We keep getting asked for a heavy trailer jack, the hand-wound sort that stands under the tongue of a parked trailer and lifts it off the hitch. The buyers are builders of equipment and farm trailers, who weld it on themselves. Their tongues are already made to take a 63.5 mm square body, so that size is fixed. Plan on 20,000 a year. They compare prices hard, so I'd like it to leave the factory for under 40 euros.

It should lift 28 kN and then stand under 32 kN for a whole winter, with nobody touching it, no sinking and nothing bent for good. I want at least 340 mm of lift under load. From its road position the foot has to reach down at least 640 mm in all, but the first part of that carries nothing, and nobody wants to wind it. Wound in, the whole thing can't be taller than 720 mm, handle included. Keep it under 13.5 kg, because one person holds it in place while tacking it on.

Most tongues weigh about 13 kN, and at that load I don't want more than 150 N at the hand. A full 28 kN can be hard work. Turning the handle clockwise should raise the trailer. On the road the handle has to tuck in beside the body, and the jack mustn't wind itself down. It will live outdoors, in rain and road salt, and get parked on concrete one day and gravel the next.

## Design

**What the load and the reach ask for**

There are two load cases: 28 kN while winding and 32 kN standing still. The jack has to hold the second for months, so the lift must lock without a brake to look after. A rack and pinion would need a pawl. A screw can hold by friction alone. I aim for a rating about a tenth above the brief, 31.1 kN lifting and 35.6 kN standing; the sums below use the brief's loads.

The reach is harder. If one screw did all 640 mm, the sliding tubes would also need about 90 mm of overlap at full extension. That makes 730 mm of tube, already over the 720 mm limit before there is a handle. So I split the reach. A leg drops by hand to near the ground and is pinned, and the screw does the loaded part. This also spares the user most of the unloaded winding.

**Three square tubes, one inside the next**

The 63.5 mm weld face sets the outer tube. Square tubes of 57.15 and 50.8 mm follow inside it, all with 2.9 mm walls, which leaves 0.55 mm of play at each step. Round inner tubes would need a key to stop the nut turning with the screw; square ones need nothing. The stock must have its inside seam scarfed flush and its sliding faces sized, because ordinary structural tube varies too much for that play.

The tubes weigh 7.2 kg of a total of about 12.5 kg. Another millimetre of wall, with the inner tubes shrunk to suit, would add about 2 kg and break the mass limit. S355 is strong enough at 2.9 mm, except round the pin.

The outer tube is 510 mm long. At 381 mm of travel it still overlaps the inner tube by 95 mm, and the nut's flange adds 17 mm of guidance.

**A screw that holds itself and doesn't buckle**

I choose a 7/8-6 Acme thread. Its lead of 4.23 mm on a 20.1 mm pitch diameter gives a lead angle of 3.8°, against a friction angle of about 7° for greased steel at 0.12. A two-start thread would halve the 90 turns, but at 7.6° it could run back. The thread is left-handed, so that clockwise extends the jack.

Fully extended, about 384 mm of screw stands in compression. With a 17.5 mm root and hinged ends it buckles at π² × 210,000 × 4,600 / 384² = 65 kN, twice the standing load. A 3/4 in screw, with a 14.3 mm root, would buckle at 36 kN even at the 340 mm minimum travel. That is too close to 32 kN.

The thread is rolled on 20 mm C45 bar, so the screw can't carry a wide shoulder of its own. Its step to the stem is only 1.2 mm wide. A separate 34 mm collar is therefore screwed on and cross-pinned, and takes the load from a bought 51204 thrust ball bearing.

The nut is pressed and sintered iron-copper-graphite, soaked in oil. At this volume the die pays for itself, and the press forms the square spigot and the grease channels. About 60 mm of thread gives 1,900 mm² of flank, so 28 kN makes 15 MPa. Two dimples staked in the inner tube keep the nut in place. They carry only the tubes and foot that hang from it, since the load presses the nut onto the tube's end.

**Top wind or side wind**

A side crank with bevel gears is easier to stand beside and could gear the effort down. It also needs two gears, a second shaft and a housing. The cost aim decides for a crank straight on the screw, provided that the hand force allows it.

It does. At 13 kN, with friction taken higher to be safe, at 0.15, the torque is 13,000 N × 10.05 mm × tan(3.8° + 8.8°) = 29 N m. The knob runs about 218 mm from the screw's axis, so the hand pushes 134 N.

**A crank that folds without a hinge pin**

The crank's short end lies across the top of the screw and turns in the loop of a pressed yoke. An M8 bolt fixes the yoke to the stem. In use the bar's slant rests in a cradle on one yoke leg. For the road the crank swings up and over by 248.5°, until the knob lies against the tube.

At 28 kN the torque reaches 63 N m. In the 12.7 mm bar that is 63,000 / 201 = 313 MPa of bending; a 10 mm bar would see 640. The bar is boron steel, headed, bent and then skin-hardened. Its knob end stays soft, so that a push-on clip can bite. A spring pin keeps the bar in the yoke. Its hole stands upright, near the neutral line of the winding load.

**Pin, leg and foot**

The leg has ten holes at 38.8 mm, which gives 349 mm of drop. The foot can then be pinned within 39 mm of the ground, and at least 342 mm of the screw's travel is left for lifting. Five holes at 87.3 mm would be cheaper to pierce, but could leave only 294 mm. The end holes lie 39 and 117 mm from the leg's ends, so the weld jig has a pin for the hole at 39 mm, which keeps out a leg turned end for end. The pin's diameter is set by the tube walls, not by shear. At 32 kN a 15.9 mm pin presses on two 2.9 mm walls with 347 MPa, against a yield of 355. A 14 mm pin would give 394. Shear in the pin is only 81 MPa. A clip through its tip holds it, and a chain keeps clip and pin together.

The foot is 152 × 203 mm, blanked from 8 mm plate and dished, so that its corners rise 8 mm and don't dig in. The middle stays flat for the weld to the leg. If soft ground bears evenly, 32 kN presses on the foot with 1.04 MPa, and 76 mm of it stands out past the leg. That bends it with 6 × (1.04 × 76² / 2) / 8², about 280 MPa. A 6 mm plate would be 0.5 kg lighter, but would see about 500 MPa and dish for good.

**The top of the housing**

The bearing pushes the top plate up while the trailer pulls the tube down, so the weld between them carries the whole load in tension. A 2.2 mm bevel all round gives about 515 mm² and 62 MPa. The plate is forged, with 10 mm of steel over the bearing. Seat, pilot, pocket and stem bore are turned in one chucking, so that the screw runs true to the tube.

**Rust and grease**

Tubes, foot, top plate, yoke, crank and pin are zinc plated; the welded pairs are plated after welding, and the foot has a 10 mm drain hole. Zinc hardly reaches deep inside a tube, so grease has to protect the steel there. The nipple feeds a channel in the nut when the jack is drawn in.

**Order of assembly**

1. Weld foot to leg and top plate to outer tube, then plate both.
2. Run the collar onto the screw, drill and pin it. Add the nut, then the stop washer with its bolt.
3. Lower this into the inner tube, stake the nut, add the bearing and slide the housing over.
4. Put a spring pin, shim, knob and push-on clip on the crank, then hook on the yoke and drive the second spring pin.
5. Fit the handle washer, then the handle with its bolt and locknut. Fit nipple and label, and grease.
6. Slide the jack over the leg and fit pin, clip, ring and chain.

**Check against the brief**

- Lift 28 kN: met in the screw, which buckles at 65 kN. Not shown in crank and nut: their 313 and 15 MPa must still be set against the hardened bar's yield and the sintered grade's limit. It takes up to 290 N at the knob, so only in short spells.
- Stand under 32 kN with nothing bent: not met yet. The foot sees about 280 MPa on average against a yield of 355. That sum spreads the bending over the foot's whole width, though it peaks beside the leg. The peak must be worked out, and the plate thickened if it passes yield; then the foot must still be loaded on gravel to see whether it keeps its shape. The pin holes have 2% in hand on average, which 0.07 mm less wall uses up, and will bed in a little. They need a thicker pin or reinforced walls. The bearing's static rating is only about 1.17 times the load.
- No sinking: met by the thread angles; a winter's standing is to be tested.
- Lift travel: met on firm ground. It is 381 mm with the foot pinned close to the ground; at worst the leg's steps leave a gap of 39 mm to wind through first, and then 342 mm remains. Missed at worst on soft ground: where the foot also sinks by more than 2 mm, it takes a block to fill the gap. To cure that, the leg needs closer holes or the screw more travel.
- Total reach: met, 730 mm.
- Height wound in: met, 650 mm to the top of the knob. While the handle swings over for folding, it briefly needs about 860 mm; the buyer must be asked whether there is room for that.
- Mass: met, about 12.5 kg.
- Hand force at 13 kN: met by calculation, 134 N at a friction of 0.15.
- Clockwise raises: met.
- Weld face: met, 63.5 mm. The builder must grind off the zinc before welding, and paint the seam.
- Handle tucked in, no winding on the road: it folds; creep under vibration is to be tested.
- Weather: to be tested. The bearing has no seal, and the phosphated stem needs grease inside the yoke; if water gets in, the top plate needs a seal round the stem.
- Gravel and concrete: grip and sinking are to be tested.
- Cost: not costed, so 40 euros isn't shown until the parts are quoted at 20,000 a year. Direct drive, stock tube and the sintered nut serve it; the 8 mm foot and the leg's ten holes count against it.

Two weak spots remain. At the full 35.6 kN rating the pin holes see 386 MPa on average, above yield, and bed in further; on soft ground the foot sees about 310 MPa. The rating can't be given until the holes are strengthened and the foot's peak is known. Fully extended, the jack is for upright loads only, until the side load it can bear is worked out.

design.py (build123d, millimetres) builds the pieces and their assembly, and ends with product, the parts list, where each made piece names the folder of its shop programs. Its other words: bodies: what moves as one, the first standing still; joins: how the copies of a body hold; joints: a tree, each at 0 in the pose drawn; after: joints that move first; holds_by: the pair that keeps a setting, or hand, or load; flexible: thin and springy; stops: copies that meet at the end of a range; couples: gears, screws, belts and cables; order: each copy with the way it comes from, and how far; show: about six seconds of the product at work; set: formed after fitting; comes_out: pulls right out; slack: loose by nature, but captive; bends: pressed aside as the other moves; in_place: wound, tied or threaded where it sits; carries: the load of its use; yearly: how many are made in a year; spec: the ratings, loads, sizes and flows of such a product; turn: leaves its place by turning.

FILE: design.py
"""Weld-on top-wind trailer jack with a pinned drop leg: lifts 31 kN, supports 35.6 kN."""
from math import atan2, cos, degrees, hypot, radians, sin, tan

from build123d import *


UP = (Align.CENTER, Align.CENTER, Align.MIN)

# Foot: flat in the middle, dished toward its ends and corners
FOOT_W, FOOT_L, FOOT_T, FOOT_CORNER = 152, 203, 8, 16
FOOT_FLAT_R, DISH_R, DISH_ANGLE = 76, 125, 32
DRAIN_D = 10

# Telescoping tubes of 2.5, 2.25 and 2 in, their inside seam scarfed flush and their sliding faces sized to +/-0.15;
# each _Z is a height above the ground with the jack drawn in
TUBE_CORNER = 6
WALL = 2.9
OUTER_W, OUTER_L, OUTER_Z = 63.5, 510, 56  # the standard 2.5 in weld-on face
INNER_W, INNER_Z = 57.15, 13
INNER_L, LEG_W, LEG_L = 519, 50.8, 505
PIN_HOLE, PIN_Z = 16.3, 47
LEG_HOLES, LEG_PITCH = 10, 38.8
NIPPLE_Z = 544
NIPPLE_D, NIPPLE_L, NIPPLE_BITE = 6, 5.5, 0.1  # drive-in shank
LABEL_W, LABEL_T, LABEL_CORNER, LABEL_Z = 50, 0.2, 1.5, 489

# Top plate, measured from its seat on the outer tube: bevelled for the weld, with a pocket for the bearing
TOP_Z, TOP_H, TOP_ROUND = OUTER_Z + OUTER_L, 8, 3
WELD_BEVEL, PILOT_D, PILOT_H, RING_D, RING_H = 2.2, 57.4, 3, 54, 8
FORGE_DRAFT, FORGE_FILLET = 7, 1.5
BEARING_BORE, HOUSING_BORE, BEARING_D, BEARING_H, RACE_H = 20, 22, 40, 14, 4  # thrust ball bearing 51204
POCKET_D, POCKET_L, STEM_HOLE = BEARING_D + 0.2, 6, 20  # the race has side room, so that only the stem's bore guides the screw
SHIM_D, SHIM_T = 28, 2  # leaves the screw 0.2 of end play
SHOULDER_Z = TOP_Z - RING_H + POCKET_L - BEARING_H

# Lead screw and its collar, measured from the bearing's underside; the rolled Acme thread is drawn plain
ACME_D, PITCH, TRAVEL = 22.225, 25.4 / 6, 381  # 7/8-6 Acme, left hand
ACME_DRILL, ACME_SINK, TIP_CHAMFER = 18, 24, 2.5
STEM_D, STEM_CHAMFER = BEARING_BORE - 0.1, 3
COLLAR_D, COLLAR_T, COLLAR_PIN_D, COLLAR_PIN_L = 34, 12, 4, 32  # screwed on, then drilled and pinned
STOP_D, STOP_T, STOP_HOLE, STOP_BOLT_L = 30, 6, 8.5, 20
STOP_DRILL, STOP_DRILL_L, STOP_TAP_L, STOP_SINK = 6.8, 25, 20, 9

# Lift nut, measured from its seat on the inner tube: its flange slides in the outer tube, its square spigot takes the torque
SEAT_Z = INNER_Z + INNER_L
NUT_TOP, NUT_BOTTOM, SPIGOT_W, SPIGOT_CORNER, SPIGOT_H = 17, -59, 51, 3.5, 18
BOSS_D, BOSS_FILLET = 38, 2
CUP_D, CUP_Z = COLLAR_D + 2, SHOULDER_Z - COLLAR_T - SEAT_Z  # its floor stops the screw's collar
CHANNEL_W, WELL_D, WELL_Z = 8, 27, 3  # drawn in, the nipple lies in a channel that leads to a well round the thread
DIMPLE_D, DIMPLE_H, DIMPLE_Z, DIMPLE_HOLE_L = 8, 1.5, -9, 3  # the tube is staked into two holes in the spigot
SCREW_L = SHOULDER_Z - SEAT_Z - NUT_BOTTOM + TRAVEL

# Yoke, measured from the crank's pivot
PIVOT_Z, BAR_D = 608, 12.7
LOOP_R, HOLLOW_R, HOLLOW_TOP, HOLLOW_FILLET = BAR_D / 2 + 0.2, BEARING_BORE / 2 + 0.15, -10.5, 6
YOKE_T, YOKE_W, YOKE_DROP, YOKE_CORNER = 3.5, 28, 31.8, 6
LOOP_FRONT, LOOP_BACK = -10, 18
BOLT_D, BOLT_L, BOLT_HOLE, BOLT_Z = 8, 40, 8.3, 585
STEM_L = PIVOT_Z - BAR_D / 2 - 0.55 - SHOULDER_Z  # the stem's end closes the loop from below

# Crank of 1/2 in bar, measured from its pivot
HEAD_D, HEAD_H, END_PLAY = 17, 3, 0.5
BEND_R, ARM_OFFSET = 16, 29
SLANT_L, SLANT_ANGLE, ARM_L, GRIP_ANGLE = 43, 39, 170, 76
CRANK_PIN_D, CRANK_PIN_L = 3, 18

# A shoulder on the yoke's near leg cradles the crank's slant
LEDGE_Z = -9
REST_FRONT, CRADLE_R = -ARM_OFFSET - 2, 6
REST_Z = -(LOOP_R + YOKE_T) * tan(radians(SLANT_ANGLE)) - (BAR_D / 2 + 0.1) / cos(radians(SLANT_ANGLE))

# Knob, measured from its widest line
KNOB_AT, KNOB_TOP, KNOB_BOTTOM, KNOB_TURN = 55, 12.5, -35, 12
LOBES, LOBE_AT, LOBE_R, LOBE_H, CREASE_R = 6, 17.5, 14.5, 11.5, 27.5
RECESS_D, RECESS_FILLET, NECK_D, NECK_TAPER = 26, 0.8, 19.5, 4
KNOB_BORE, BORE_DRAFT, KNOB_SHIM_T, SPINDLE_END = 13, 0.6, 1, 6
KNOB_WALL, HUB_D, RIB_T, POCKET_TOP, POCKET_FILLET, SKIRT_Z, KNOB_DRAFT = 3, 23.5, 2.4, 7, 5, -5.5, 1

# The crank's last corner, with z along the knob's spindle
GRIP = Pos(-SLANT_L * cos(radians(SLANT_ANGLE)) - ARM_L, -ARM_OFFSET, -SLANT_L * sin(radians(SLANT_ANGLE))) * Rot(Y=GRIP_ANGLE - 90)
GRIP_L = KNOB_AT + SPINDLE_END
# One pin keeps the bar in the yoke, and stands upright, where winding doesn't stress the bar; the other carries the knob's shim
CRANK_PINS = [Pos(Y=LOOP_FRONT - END_PLAY - CRANK_PIN_D / 2),
              GRIP * Pos(Z=KNOB_AT + KNOB_BOTTOM - KNOB_SHIM_T - CRANK_PIN_D / 2) * Rot(X=90)]

# Leg pin of 5/8 in with its ring; the chain drapes over the foot to the clip in the pin's tip
PIN_D, PIN_FRONT, PIN_CHAMFER = 15.9, -60, 1.5
RING_Y, RING_HOLE, RING_R, RING_WIRE, RING_LEAN = -54, 5, 15, 2.2, 30
PIN_BACK, CLIP_Y, CLIP_HOLE = 47, 40, 3
CLIP_EYE_R, CLIP_WIRE, CLIP_GRIP = 12, 2.5, 0.4
LINKS, LINK_W, LINK_WIRE, LINK_PITCH, LINK_ROLL, LINK_TWIST = 16, 8, 2, 12, 115, 93
LIE_Z = FOOT_T + LINK_W / 2 + 0.2
DRAPE = FilletPolyline((-13.5, -49.5, 58), (-37, -37, LIE_Z), (-61, -24, LIE_Z), (-69, 4, LIE_Z), (-59, 25, LIE_Z),
                       (-37, 36, LIE_Z + 1), (-30.5, CLIP_Y, 50.5), radius=22).wire()


def square_tube(width, length):
    with BuildPart() as tube:
        with BuildSketch():
            RectangleRounded(width, width, TUBE_CORNER)
            RectangleRounded(width - 2 * WALL, width - 2 * WALL, TUBE_CORNER - WALL, mode=Mode.SUBTRACT)
        extrude(amount=length)
    return tube.part


def washer(bore, outside, thickness):
    with BuildPart() as ring:
        Cylinder(outside / 2, thickness, align=UP)
        Hole(bore / 2)
    return ring.part


def dish():
    """The foot's shape all round, before it is trimmed."""
    with BuildPart() as shell:
        with BuildSketch(Plane.XZ):
            with BuildLine():
                rims = [JernArc((FOOT_FLAT_R, z), (1, 0), DISH_R - z, DISH_ANGLE) @ 1 for z in (0, FOOT_T)]
                Line(*rims)
                Polyline((FOOT_FLAT_R, 0), (0, 0), (0, FOOT_T), (FOOT_FLAT_R, FOOT_T))
            make_face()
        revolve()
    return shell.part


def make_foot():
    with BuildPart() as foot:
        add(dish())
        with BuildSketch():
            RectangleRounded(FOOT_W, FOOT_L, FOOT_CORNER)
        extrude(amount=DISH_R, both=True, mode=Mode.INTERSECT)
        Hole(DRAIN_D / 2)
    return foot.part


def make_drop_leg():
    with BuildPart() as leg:
        add(square_tube(LEG_W, LEG_L))
        with Locations(*[Pos(Z=PIN_Z - FOOT_T + i * LEG_PITCH) * Rot(X=90) for i in range(LEG_HOLES)]):
            Hole(PIN_HOLE / 2)
    return leg.part


def plain_inner_tube():
    with BuildPart() as tube:
        add(square_tube(INNER_W, INNER_L))
        with Locations(Pos(Z=PIN_Z - INNER_Z)), Locations(Rot(X=90), Rot(Y=90)):
            Hole(PIN_HOLE / 2)
    return tube.part


def dimple_places(z, across):
    """On the front and back faces, with z pointing inward."""
    return Locations(*[Pos(0, side * across / 2, z) * Rot(X=side * 90) for side in (-1, 1)])


def make_inner_tube():
    with BuildPart() as tube:
        add(plain_inner_tube())
        with dimple_places(INNER_L + DIMPLE_Z, INNER_W):
            Cylinder(DIMPLE_D / 2, WALL + DIMPLE_H, align=UP)
            Cylinder(DIMPLE_D / 2, DIMPLE_H, align=UP, mode=Mode.SUBTRACT)
    return tube.part


def make_outer_tube():
    with BuildPart() as tube:
        add(square_tube(OUTER_W, OUTER_L))
        with Locations(Pos(-OUTER_W / 2, 0, NIPPLE_Z - OUTER_Z) * Rot(Y=-90)):
            Hole(NIPPLE_D / 2, 2 * WALL)
    return tube.part


def top_forging(stock):
    """Square flange and round boss, drafted from the parting above the weld bevel, with stock on the boss."""
    with BuildPart() as forging:
        with BuildSketch(Plane.XY.offset(WELD_BEVEL)) as parting:
            RectangleRounded(OUTER_W, OUTER_W, TUBE_CORNER)
        extrude(amount=TOP_H - WELD_BEVEL, taper=FORGE_DRAFT)
        fillet(forging.edges().group_by(Axis.Z)[-1], TOP_ROUND)
        extrude(parting.sketch, amount=-WELD_BEVEL, taper=45)
        extrude(forging.faces().sort_by(Axis.Z)[0], amount=PILOT_H, taper=FORGE_DRAFT)
        with BuildSketch(Plane.XY.offset(-PILOT_H)):
            Circle(RING_D / 2)
        extrude(amount=PILOT_H - RING_H - stock, taper=FORGE_DRAFT)
        fillet([e for e in forging.edges().filter_by_position(Axis.Z, -PILOT_H - 0.1, 0) if e.is_closed], FORGE_FILLET)
    return forging.part


def make_top_plate():
    with BuildPart() as plate:
        add(top_forging(0))
        with Locations((0, 0, -PILOT_H)):
            add(washer(PILOT_D, 2 * OUTER_W, PILOT_H), mode=Mode.SUBTRACT)
        with Locations(Pos(Z=-RING_H) * Rot(X=180)):
            CounterBoreHole(STEM_HOLE / 2, POCKET_D / 2, POCKET_L)
    return plate.part


def make_label():
    with BuildPart() as label:
        with BuildSketch():
            RectangleRounded(LABEL_W, LABEL_W, LABEL_CORNER)
        extrude(amount=LABEL_T)
    return label.part


def make_stop_washer():
    return washer(STOP_HOLE, STOP_D, STOP_T)


def make_thrust_collar():
    with BuildPart() as collar:
        with Locations((0, 0, -COLLAR_T)):
            Cylinder(COLLAR_D / 2, COLLAR_T, align=UP)
        CounterSinkHole(ACME_D / 2, ACME_SINK / 2, counter_sink_angle=90)
        with Locations(Pos(Z=-COLLAR_T / 2) * Rot(X=90)):
            Hole(COLLAR_PIN_D / 2)
    return collar.part


def make_lead_screw():
    with BuildPart() as screw:
        with Locations((0, 0, -SCREW_L)):
            Cylinder(ACME_D / 2, SCREW_L, align=UP)
        Cylinder(STEM_D / 2, STEM_L, align=UP)
        chamfer(screw.edges().sort_by(Axis.Z)[-1], STEM_CHAMFER)
        chamfer(screw.edges().sort_by(Axis.Z)[0], TIP_CHAMFER)
        with Locations(Pos(Z=BOLT_Z - SHOULDER_Z) * Rot(Y=90)):
            Hole(BOLT_HOLE / 2)
        with Locations(Pos(Z=-COLLAR_T / 2) * Rot(X=90)):
            Hole(COLLAR_PIN_D / 2)
        with Locations(Pos(Z=-SCREW_L) * Rot(X=180)):
            CounterSinkHole(BOLT_D / 2, STOP_SINK / 2, STOP_TAP_L, counter_sink_angle=90)
            Hole(STOP_DRILL / 2, STOP_DRILL_L)
    return screw.part


def nut_compact():
    """The nut as it is pressed, without its holes."""
    with BuildPart() as nut:
        with BuildSketch():
            RectangleRounded(SPIGOT_W, SPIGOT_W, SPIGOT_CORNER)
        extrude(amount=-SPIGOT_H)
        with Locations((0, 0, NUT_BOTTOM)):
            Cylinder(BOSS_D / 2, -NUT_BOTTOM, align=UP)
        fillet([e for e in nut.edges() if e.is_closed and e.center().Z > NUT_BOTTOM + 1], BOSS_FILLET)
        with BuildSketch():
            RectangleRounded(INNER_W, INNER_W, TUBE_CORNER)
        extrude(amount=NUT_TOP)
        with Locations((0, 0, CUP_Z)):
            Cylinder(CUP_D / 2, NUT_TOP, align=UP, mode=Mode.SUBTRACT)
        with BuildSketch(Plane.XY.offset(WELL_Z)):
            Circle(WELL_D / 2)
            Rectangle(OUTER_W, CHANNEL_W)
            Rectangle(CHANNEL_W, OUTER_W)  # crossed, so that the inner tube goes in any way round
        extrude(amount=NUT_TOP, mode=Mode.SUBTRACT)
    return nut.part


def make_lift_nut():
    with BuildPart() as nut:
        add(nut_compact())
        with Locations(Pos(Z=WELL_Z), Pos(Z=NUT_BOTTOM) * Rot(X=180)):
            CounterSinkHole(ACME_D / 2, ACME_SINK / 2, counter_sink_angle=90)
        with dimple_places(DIMPLE_Z, SPIGOT_W):
            Cylinder(DIMPLE_D / 2, DIMPLE_HOLE_L, align=UP, mode=Mode.SUBTRACT)
    return nut.part


def yoke_form(skin, length, drop):
    """The room inside the yoke, grown by skin: a U for the crank, hollowed for the stem."""
    with BuildPart() as form:
        with BuildSketch(Plane.XZ):
            with Locations((0, -drop)):
                SlotCenterToCenter(2 * drop, 2 * (LOOP_R + skin), rotation=90)
        extrude(amount=length / 2, both=True)
        with BuildSketch(Plane.YZ):
            with Locations((0, HOLLOW_TOP - drop / 2)):
                SlotCenterToCenter(drop, 2 * (HOLLOW_R + skin), rotation=90)
            split(bisect_by=Plane.YZ)
        revolve()
        fillet(form.edges(Select.NEW), HOLLOW_FILLET - skin)
        split(bisect_by=Plane.XY.offset(-drop))
    return form.part


def make_yoke():
    half = YOKE_W / 2
    back = [(half, -YOKE_DROP), (half, half - LOOP_BACK - LOOP_R), (LOOP_BACK, -LOOP_R), (LOOP_BACK, half)]
    front = [(LOOP_FRONT, half), (LOOP_FRONT, LEDGE_Z), (-half, LEDGE_Z), (CRADLE_R - ARM_OFFSET, REST_Z + CRADLE_R / 2),
             (REST_FRONT, REST_Z + CRADLE_R / 2), (REST_FRONT, -YOKE_DROP)]
    with BuildPart() as yoke:
        add(yoke_form(YOKE_T, 3 * YOKE_W, 2 * YOKE_DROP))
        add(yoke_form(0, 3 * YOKE_W, 2 * YOKE_DROP), mode=Mode.SUBTRACT)
        with BuildSketch(Plane.YZ) as side:
            Polygon(*back, *front, align=None)
            fillet(side.vertices().group_by(Axis.Y)[0], YOKE_CORNER)
            fillet(side.vertices().sort_by_distance(front[1])[0], YOKE_T / 2)
            with Locations((-ARM_OFFSET, REST_Z + CRADLE_R)):
                Circle(CRADLE_R, mode=Mode.SUBTRACT)
        extrude(amount=YOKE_W, both=True, mode=Mode.INTERSECT)
        with Locations((half, -YOKE_W, 0)):  # the far leg has no shoulder
            Box(YOKE_W, YOKE_W, 3 * YOKE_DROP, mode=Mode.SUBTRACT)
        with Locations(Pos(Z=BOLT_Z - PIVOT_Z) * Rot(Y=90)):
            Hole(BOLT_HOLE / 2)
    return yoke.part


def make_crank():
    """The headed and bent bar: pivot, slant, arm and the knob's spindle."""
    start, corner = Vector(0, LOOP_BACK + END_PLAY, 0), GRIP.position
    with BuildPart() as crank:
        with BuildLine() as path:
            FilletPolyline(start, (0, -ARM_OFFSET, 0), corner + (ARM_L, 0, 0), corner, (GRIP * Pos(Z=GRIP_L)).position, radius=BEND_R)
        with BuildSketch(Plane(start, z_dir=(0, 1, 0))):
            Circle(BAR_D / 2)
        sweep(path=path.line)
        with Locations(Plane(start, z_dir=(0, 1, 0))):
            Cylinder(HEAD_D / 2, HEAD_H, align=UP)
        with Locations(*CRANK_PINS):
            Cylinder(CRANK_PIN_D / 2, CRANK_PIN_L, mode=Mode.SUBTRACT)
    return crank.part


def knob_core():
    """The pockets under the lobes, between hub, skin and ribs."""
    depth = 2 * KNOB_TOP
    with BuildPart() as pocket:
        with BuildSketch(Plane.XY.offset(POCKET_TOP)):
            Circle(LOBE_R - KNOB_WALL)
        extrude(amount=-depth, taper=-KNOB_DRAFT)
        fillet(pocket.edges().sort_by(Axis.Z)[-1], POCKET_FILLET)
    with BuildPart() as core:
        with PolarLocations(LOBE_AT, LOBES):
            add(pocket.part)
        with BuildSketch(Plane.XY.offset(SKIRT_Z)):  # the skirt ends in a blunt land for the fingers
            Circle(LOBE_AT + LOBE_R)
        extrude(amount=-depth / 2)
        for radius, way in ((RECESS_D / 2 + KNOB_WALL, 1), (HUB_D / 2, -1)):
            with BuildSketch(Plane.XY.offset(-KNOB_WALL)):
                Circle(radius)
            extrude(amount=way * depth, taper=-way * KNOB_DRAFT, mode=Mode.SUBTRACT)
        with BuildSketch(Plane.YZ):
            with Locations((0, POCKET_TOP - depth / 2)):
                Trapezoid(RIB_T, depth + 1, 90 - KNOB_DRAFT, rotation=180)
        rib = extrude(amount=CREASE_R, mode=Mode.PRIVATE)
        with PolarLocations(0, LOBES, start_angle=180 / LOBES):
            add(rib, mode=Mode.SUBTRACT)
    return core.part


def knob_outside():
    with BuildPart() as knob:
        with BuildSketch(Plane.XZ):
            SlotOverall(2 * CREASE_R, 2 * KNOB_TOP)
            split(bisect_by=Plane.YZ)
        revolve()
        with BuildSketch(Plane.XZ):
            Ellipse(LOBE_R, LOBE_H)
            split(bisect_by=Plane.YZ)
        lobe = revolve(mode=Mode.PRIVATE)
        with PolarLocations(LOBE_AT, LOBES):
            add(lobe, rotation=(0, 0, 180))
        with BuildSketch(Plane.XY.offset(KNOB_BOTTOM)):
            Circle(NECK_D / 2)
        extrude(amount=-KNOB_BOTTOM, taper=-NECK_TAPER)
        for diameter, end in ((RECESS_D, KNOB_TOP), (KNOB_BORE, KNOB_BOTTOM)):
            with BuildSketch():
                Circle(diameter / 2)
            extrude(amount=end, taper=-BORE_DRAFT, mode=Mode.SUBTRACT)
        fillet([e for e in knob.edges().filter_by(GeomType.CIRCLE) if abs(e.radius - RECESS_D / 2) < 0.2], RECESS_FILLET)
    return knob.part


def make_knob():
    with BuildPart() as knob:
        add(knob_outside())
        add(knob_core(), mode=Mode.SUBTRACT)
    return knob.part


def make_leg_pin():
    with BuildPart() as pin:
        with Locations((0, 0, PIN_FRONT)):
            Cylinder(PIN_D / 2, PIN_BACK - PIN_FRONT, align=UP)
        chamfer(pin.edges().filter_by(GeomType.CIRCLE), PIN_CHAMFER)
        for z, d in ((RING_Y, RING_HOLE), (CLIP_Y, CLIP_HOLE)):
            with Locations(Pos(Z=z) * Rot(Y=90)):
                Hole(d / 2)
    return pin.part


# Bought parts
def hexagon(flats, height):
    with BuildPart() as prism:
        Cylinder(0.58 * flats, height, align=UP)
        chamfer(prism.edges().filter_by(GeomType.CIRCLE), 0.09 * flats)
        with BuildSketch():
            RegularPolygon(flats / 2, 6, major_radius=False)
        extrude(amount=height, mode=Mode.INTERSECT)
    return prism.part


def make_bolt(length):
    with BuildPart() as bolt:
        with Locations((0, 0, -length)):
            Cylinder(BOLT_D / 2, length, align=UP)
        chamfer(bolt.edges().sort_by(Axis.Z)[0], 0.6)
        add(hexagon(13, 5.3))
    return bolt.part


def make_locknut():
    with BuildPart() as nut:
        add(hexagon(13, 6.8))
        with Locations((0, 0, 6.8)):
            Cone(6.1, 5.2, 2.4, align=UP)
        Hole(BOLT_D / 2)
    return nut.part


def make_grease_nipple():
    shank = (NIPPLE_D + NIPPLE_BITE) / 2
    with BuildPart() as nipple:
        with BuildSketch(Plane.XZ):
            Polygon((0, -NIPPLE_L), (shank - 0.3, -NIPPLE_L), (shank, 1 - NIPPLE_L), (shank, 3), (2, 5), (3.25, 7), (3.25, 8), (2, 9.5), (0, 9.5), align=None)
        revolve()
        add(hexagon(7, 3))
        Hole(0.9)
    return nipple.part


def make_spring_pin(diameter, length):
    # Its slit is not drawn
    return Pos(Z=-length / 2) * washer(0.6 * diameter, diameter, length)


def make_push_on_washer():
    # Its ring of teeth is drawn as a plain cone
    with BuildPart() as ring:
        with BuildSketch(Plane.XZ):
            Polygon((11.1, 0), (11.1, 0.4), (9, 0.4), (BAR_D / 2, 2.5), (BAR_D / 2, 2), (8.9, 0), align=None)
        revolve()
    return ring.part


def make_shaft_race():
    # The bearing's lower race, with balls and cage as one ring
    with BuildPart() as race:
        add(washer(BEARING_BORE, BEARING_D, RACE_H))
        add(washer(HOUSING_BORE, BEARING_D - 2, BEARING_H - RACE_H))
    return race.part


def wire(path, diameter):
    with BuildPart() as bent:
        with BuildSketch(Plane(path @ 0, z_dir=path % 0)):
            Circle(diameter / 2)
        sweep(path=path)
    return bent.part


def make_clip():
    """An R-clip: the straight leg goes through the pin, the other springs over it."""
    saddle, waist, wrap = (PIN_D + CLIP_WIRE) / 2 - CLIP_GRIP, 4, 52
    x, z = (saddle + waist) * sin(radians(wrap)), (saddle + waist) * cos(radians(wrap))
    run = ((CLIP_EYE_R + waist) ** 2 - (CLIP_EYE_R - z) ** 2) ** 0.5
    meet = degrees(atan2(CLIP_EYE_R - z, run))
    with BuildLine() as path:
        edge = Line((15, 0), (-x - run, 0))
        for radius, angle in ((CLIP_EYE_R, -270 - meet), (waist, 90 + meet + wrap), (saddle, -2 * wrap), (waist, wrap + 30)):
            edge = JernArc(edge @ 1, edge % 1, radius, angle)
        PolarLine(edge @ 1, 12, 30)
    return wire(path.wire(), CLIP_WIRE)

def make_chain():
    link = wire(SlotOverall(LINK_PITCH + LINK_WIRE, LINK_W - LINK_WIRE).wire(), LINK_WIRE)
    ends = [DRAPE @ (i / LINKS) for i in range(LINKS + 1)]
    places = [Plane((a + b) / 2, x_dir=b - a, z_dir=(b - a).cross(Vector(0, 0, 1))) for a, b in zip(ends, ends[1:])]
    return Compound([place * Rot(X=LINK_ROLL + i * LINK_TWIST) * link for i, place in enumerate(places)])

if __name__ == "__main__":
    pivot, cheek = Pos(Z=PIVOT_Z), HOLLOW_R + YOKE_T
    knob_place = pivot * GRIP * Pos(Z=KNOB_AT)
    assembly = Compound(children=[
        Pos() * make_foot(),  # Foot-1
        Pos(Z=FOOT_T) * make_drop_leg(),  # Drop leg-1
        Pos(Z=INNER_Z) * make_inner_tube(),  # Inner tube-1
        Pos(Z=SEAT_Z) * make_lift_nut(),  # Lift nut-1
        Pos(Z=OUTER_Z) * make_outer_tube(),  # Outer tube-1
        Pos(Z=TOP_Z) * make_top_plate(),  # Top plate-1
        Pos(-OUTER_W / 2, 0, NIPPLE_Z) * Rot(Y=-90) * make_grease_nipple(),  # Grease nipple-1
        Pos(-OUTER_W / 2, 0, LABEL_Z) * Rot(Y=-90) * make_label(),  # Label-1
        Pos(Z=SHOULDER_Z) * make_lead_screw(),  # Lead screw-1
        Pos(Z=SHOULDER_Z - SCREW_L - STOP_T) * make_stop_washer(),  # Stop washer-1
        Pos(Z=SHOULDER_Z - SCREW_L - STOP_T) * Rot(X=180) * make_bolt(STOP_BOLT_L),  # Stop bolt-1
        Pos(Z=SHOULDER_Z) * make_thrust_collar(),  # Thrust collar-1
        Pos(Z=SHOULDER_Z - COLLAR_T / 2) * Rot(X=90) * make_spring_pin(COLLAR_PIN_D, COLLAR_PIN_L),  # Collar pin-1
        Pos(Z=SHOULDER_Z) * make_shaft_race(),  # Bearing shaft race-1
        Pos(Z=SHOULDER_Z + BEARING_H - RACE_H) * washer(HOUSING_BORE, BEARING_D, RACE_H),  # Bearing housing race-1
        Pos(Z=TOP_Z + TOP_H) * washer(BEARING_BORE, SHIM_D, SHIM_T),  # Handle washer-1
        pivot * make_yoke(),  # Yoke-1
        Pos(-cheek, 0, BOLT_Z) * Rot(Y=-90) * make_bolt(BOLT_L),  # Yoke bolt-1
        Pos(cheek, 0, BOLT_Z) * Rot(Y=90) * make_locknut(),  # Locknut-1
        pivot * make_crank(),  # Crank-1
        *[pivot * place * make_spring_pin(CRANK_PIN_D, CRANK_PIN_L) for place in CRANK_PINS],  # Crank pin
        knob_place * Pos(Z=KNOB_BOTTOM - KNOB_SHIM_T) * washer(13, 19, KNOB_SHIM_T),  # Knob shim-1
        knob_place * Rot(Z=KNOB_TURN) * make_knob(),  # Knob-1
        knob_place * Pos(Z=END_PLAY) * make_push_on_washer(),  # Knob washer-1
        Pos(Z=PIN_Z) * Rot(X=-90) * make_leg_pin(),  # Leg pin-1
        Pos(0, RING_Y, PIN_Z) * Rot(X=90 - RING_LEAN) * Pos(Y=RING_R - (RING_HOLE - RING_WIRE) / 2 + 0.1) * Torus(RING_R, RING_WIRE / 2),  # Pull ring-1
        Pos(0, CLIP_Y, PIN_Z) * Rot(X=90) * make_clip(),  # Clip-1
        Pos() * make_chain(),  # Chain-1
    ])

S355, C45, BORON, SINTERED = "structural steel S355", "steel C45", "bolt steel 23MnB4", "sintered steel"
ZINC, FLAKE, PHOSPHATE, OILED = "zinc steel", "zinc flake steel", "blackened steel", "steel"
ACME = {"d": ACME_D, "pitch": PITCH}
BEARING = {"bought": "thrust ball bearing 51204, 20 x 40 x 14", "material": "bearing steel 100Cr6", "finish": "steel"}
SPINDLE, KNOB_CENTRE = list(GRIP.z_axis.direction), list((Pos(Z=PIVOT_Z) * GRIP * Pos(Z=KNOB_AT)).position)
WIND, FOLD, PIN_OUT = 360 * TRAVEL / PITCH, 248.5, 80
LEG_HOME = FOOT_T + LEG_L + SPIGOT_H - SEAT_Z
SWING, UNCLIP = [0, 0.4, 1], {"chain": 45, "clip": -18}  # the clip is pulled off the pin and swings aside on its chain

product = {
    "name": "Top-wind square-tube trailer jack with drop leg",
    "yearly": 20000,
    "pieces": {
        "Foot": {"folder": "foot", "material": S355, "finish": ZINC},
        "Drop leg": {"folder": "drop_leg", "material": S355, "finish": ZINC},
        "Inner tube": {"folder": "inner_tube", "material": S355, "finish": ZINC, "set": True},
        "Outer tube": {"folder": "outer_tube", "material": S355, "finish": ZINC},  # the installer grinds the zinc off for the weld, and paints the seam
        "Top plate": {"folder": "top_plate", "material": S355, "finish": ZINC},
        "Lift nut": {"folder": "lift_nut", "material": SINTERED, "finish": OILED,  # iron-copper-graphite bearing grade, its pores filled with oil
                     "threads": [{**ACME, "male": False, "from": [0, 0, WELL_Z], "to": [0, 0, NUT_BOTTOM]}]},
        "Lead screw": {"folder": "lead_screw", "material": C45, "finish": PHOSPHATE,
                       "threads": [{**ACME, "male": True, "from": [0, 0, 0], "to": [0, 0, -SCREW_L]}]},
        "Thrust collar": {"folder": "thrust_collar", "material": C45, "finish": PHOSPHATE,
                          "threads": [{**ACME, "male": False, "from": [0, 0, 0], "to": [0, 0, -COLLAR_T]}]},
        "Stop washer": {"folder": "stop_washer", "material": C45, "finish": PHOSPHATE},
        "Yoke": {"folder": "yoke", "material": C45, "finish": ZINC},
        "Crank": {"folder": "crank", "material": BORON, "finish": ZINC},
        "Knob": {"folder": "knob", "material": "PP", "finish": "black plastic"},
        "Leg pin": {"folder": "leg_pin", "material": BORON, "finish": ZINC},
        "Label": {"folder": "label", "material": "PVC", "finish": "white plastic"},
        "Bearing shaft race": BEARING,
        "Bearing housing race": BEARING,
        "Stop bolt": {"bought": "ISO4017 M8x20"},  # class 10.9 with a locking patch
        "Yoke bolt": {"bought": "ISO4017 M8x40", "finish": FLAKE},
        "Locknut": {"bought": "ISO7040 M8", "finish": ZINC},
        "Collar pin": {"bought": "spring pin ISO 8752 4 x 32", "material": "spring steel", "finish": PHOSPHATE},
        "Crank pin": {"bought": "spring pin ISO 8752 3 x 18", "material": "spring steel", "finish": ZINC},
        "Knob washer": {"bought": "round push-on retaining clip for a 1/2 in rod", "material": "spring steel", "finish": ZINC},
        "Knob shim": {"bought": "shim washer DIN 988 13 x 19 x 1", "material": "steel", "finish": ZINC},
        "Handle washer": {"bought": "shim washer DIN 988 20 x 28 x 2, A4", "material": "stainless steel 316", "finish": "stainless steel"},
        "Grease nipple": {"bought": "drive-in grease nipple, DIN 71412 A head, serrated 6 mm shank", "material": "steel", "finish": ZINC},
        "Pull ring": {"bought": "split ring 32 x 2.2", "material": "spring steel", "finish": ZINC},
        "Clip": {"bought": "R-clip 2.5 for a 5/8 in pin", "material": "spring steel", "finish": ZINC, "flexible": True},
        "Chain": {"bought": "chain DIN 5685 A 2 x 12, 16 links", "material": "steel", "finish": ZINC},
    },
    "bodies": {
        "leg": ["Foot-1", "Drop leg-1"],
        "inner": ["Inner tube-1", "Lift nut-1"],
        "outer": ["Outer tube-1", "Top plate-1", "Grease nipple-1", "Label-1", "Bearing housing race-1"],
        "screw": ["Lead screw-1", "Thrust collar-1", "Collar pin-1", "Stop washer-1", "Stop bolt-1", "Bearing shaft race-1", "Handle washer-1",
                  "Yoke-1", "Yoke bolt-1", "Locknut-1"],
        "crank": ["Crank-1", "Crank pin-1", "Crank pin-2", "Knob shim-1", "Knob washer-1"],
        "knob": ["Knob-1"],
        "pin": ["Leg pin-1", "Pull ring-1"],
        "clip": ["Clip-1"],
        "chain": ["Chain-1"],
    },
    "joins": [  # weld beads are not drawn
        ["Foot-1", "Drop leg-1", "weld"],  # MIG fillet all round
        ["Lift nut-1", "Inner tube-1", "stake"],  # two dimples, which only carry the hanging leg
        ["Top plate-1", "Outer tube-1", "weld"],  # MIG all round, in the bevel
        ["Grease nipple-1", "Outer tube-1", "press"],  # the shank's serrations are not drawn
        ["Label-1", "Outer tube-1", "glue"],
        ["Collar pin-1", "Thrust collar-1", "press"],
        ["Crank pin-1", "Crank-1", "press"],
        ["Crank pin-2", "Crank-1", "press"],
        ["Knob washer-1", "Crank-1", "clamp"],  # its teeth bite into the soft spindle
        ["Pull ring-1", "Leg pin-1", "linked"],
    ],
    "joints": [
        {"name": "drop", "type": "slide", "on": "leg", "moves": "inner", "at": [0, 0, PIN_Z], "axis": [0, 0, 1], "range": [LEG_HOME, (LEG_HOLES - 1) * LEG_PITCH],
         "after": {**UNCLIP, "pin": PIN_OUT}, "comes_out": True, "holds_by": ["Leg pin-1", "Drop leg-1"]},
        {"name": "lift", "type": "slide", "on": "inner", "moves": "outer", "at": [0, 0, SEAT_Z], "axis": [0, 0, 1], "range": [0, TRAVEL]},
        {"name": "wind", "type": "hinge", "on": "outer", "moves": "screw", "at": [0, 0, TOP_Z], "axis": [0, 0, -1], "range": [0, WIND],
         "holds_by": ["Lead screw-1", "Lift nut-1"]},  # a lead angle of 3.8 degrees locks itself
        {"name": "fold", "type": "hinge", "on": "screw", "moves": "crank", "at": [0, 0, PIVOT_Z], "axis": [0, 1, 0], "range": [0, FOLD]},
        {"name": "knob", "type": "hinge", "on": "crank", "moves": "knob", "at": KNOB_CENTRE, "axis": SPINDLE},
        {"name": "pin", "type": "slide", "on": "inner", "moves": "pin", "at": [0, 0, PIN_Z], "axis": [0, -1, 0], "range": [0, PIN_OUT],
         "after": UNCLIP, "comes_out": True},  # clipped, it can still turn and float in its holes
        {"name": "chain", "type": "hinge", "on": "pin", "moves": "chain", "at": DRAPE @ 0, "axis": SWING, "slack": True},
        {"name": "clip", "type": "hinge", "on": "chain", "moves": "clip", "at": DRAPE @ 1, "axis": SWING, "slack": True,
         "holds_by": ["Clip-1", "Leg pin-1"]},
    ],
    "couples": [{"follows": "lift", "drive": "wind", "ratio": PITCH / 360, "between": ["Lift nut-1", "Lead screw-1"], "left": True}],
    "stops": [
        {"joint": "drop", "at": LEG_HOME, "between": ["Lift nut-1", "Drop leg-1"]},
        {"joint": "wind", "at": 0, "between": ["Thrust collar-1", "Lift nut-1"]},
        {"joint": "wind", "at": WIND, "between": ["Stop washer-1", "Lift nut-1"]},
        {"joint": "fold", "at": 0, "between": ["Crank-1", "Yoke-1"]},
        {"joint": "fold", "at": FOLD, "between": ["Knob-1", "Outer tube-1"]},
    ],
    "bends": [["Clip-1", "Leg pin-1"]],
    "order": [
        {"put": ["Foot-1"]},
        {"put": ["Drop leg-1"], "from": [0, 0, 1], "travel": 30},
        {"group": "housing", "steps": [
            {"put": ["Outer tube-1"]},
            {"put": ["Top plate-1"], "from": [0, 0, 1], "travel": 30}]},
        {"group": "handle", "steps": [
            {"put": ["Crank-1"]},
            {"put": ["Crank pin-2"], "from": [0, -1, 0], "travel": 20},
            {"put": ["Knob shim-1"], "from": SPINDLE, "travel": 60},
            {"put": ["Knob-1"], "from": SPINDLE, "travel": 60},
            {"put": ["Knob washer-1"], "from": SPINDLE, "travel": 30},
            {"put": ["Yoke-1"], "turn": {"at": [0, 0, PIVOT_Z], "axis": [0, 1, 0], "angle": -90 - SLANT_ANGLE},
             "from": [-cos(radians(SLANT_ANGLE)), 0, -sin(radians(SLANT_ANGLE))], "travel": 50},
            {"put": ["Crank pin-1"], "from": [0, 0, 1], "travel": 20}]},
        {"group": "spindle", "steps": [
            {"put": ["Lead screw-1"]},
            {"put": ["Thrust collar-1"], "from": [0, 0, -1], "travel": SCREW_L + 10},
            {"put": ["Collar pin-1"], "from": [0, -1, 0], "travel": 40},
            {"put": ["Lift nut-1"], "from": [0, 0, -1], "travel": SCREW_L + 10},
            {"put": ["Stop washer-1"], "from": [0, 0, -1], "travel": 20},
            {"put": ["Stop bolt-1"], "from": [0, 0, -1], "travel": 30}]},
        {"group": "jack", "steps": [
            {"put": ["Inner tube-1"]},
            {"put": ["@spindle"], "from": [0, 0, 1], "travel": SCREW_L + 10},
            {"put": ["Bearing shaft race-1", "Bearing housing race-1"], "from": [0, 0, 1], "travel": 65},
            {"put": ["@housing"], "from": [0, 0, 1], "travel": 550},
            {"put": ["Handle washer-1"], "from": [0, 0, 1], "travel": 30},
            {"put": ["@handle"], "from": [0, 0, 1], "travel": 40},
            {"put": ["Yoke bolt-1"], "from": [-1, 0, 0], "travel": 40},
            {"put": ["Locknut-1"], "from": [1, 0, 0], "travel": 20},
            {"put": ["Grease nipple-1", "Label-1"], "from": [-1, 0, 0], "travel": 20}]},
        {"put": ["@jack"], "from": [0, 0, 1], "travel": LEG_L + 10},
        {"put": ["Leg pin-1"], "from": [0, -1, 0], "travel": PIN_OUT},
        {"put": ["Clip-1"], "from": [-1, 0, 0], "travel": 60},
        {"put": ["Pull ring-1"], "in_place": "opened"},
        {"put": ["Chain-1"], "in_place": "threaded"},  # threaded onto the clip before that goes into the pin
    ],
    "show": [
        {"move": UNCLIP, "seconds": 0.4},
        {"move": {"pin": PIN_OUT}, "seconds": 0.4},
        {"move": {"drop": 2 * LEG_PITCH}, "seconds": 0.8},
        {"move": {"pin": 0}, "seconds": 0.4},
        {"move": {"chain": 0, "clip": 0}, "seconds": 0.4},
        {"move": {"wind": 12 * 360}, "seconds": 3.5, "steady": True},
        {"move": {"fold": FOLD}, "seconds": 1},
    ],
    "carries": [{"on": ["Outer tube-1"], "newtons": 35600}],  # on firm ground; in use the trailer, welded to this tube, holds the jack upright
    "spec": {
        "size": [None, FOOT_L, 650],
        "work": [{"drive": "wind", "by": "arm", "out": "lift", "travel": TRAVEL, "newtons": 31100}],
        "loads": [{"joint": "wind", "newton_metres": 70}],
        "flows": [{"of": "grease", "in": [-OUTER_W / 2 - 7, 0, NIPPLE_Z], "out": [-ACME_D / 2 - 1, 0, SEAT_Z + WELL_Z + 1], "bore": 1.5}],
    },
}
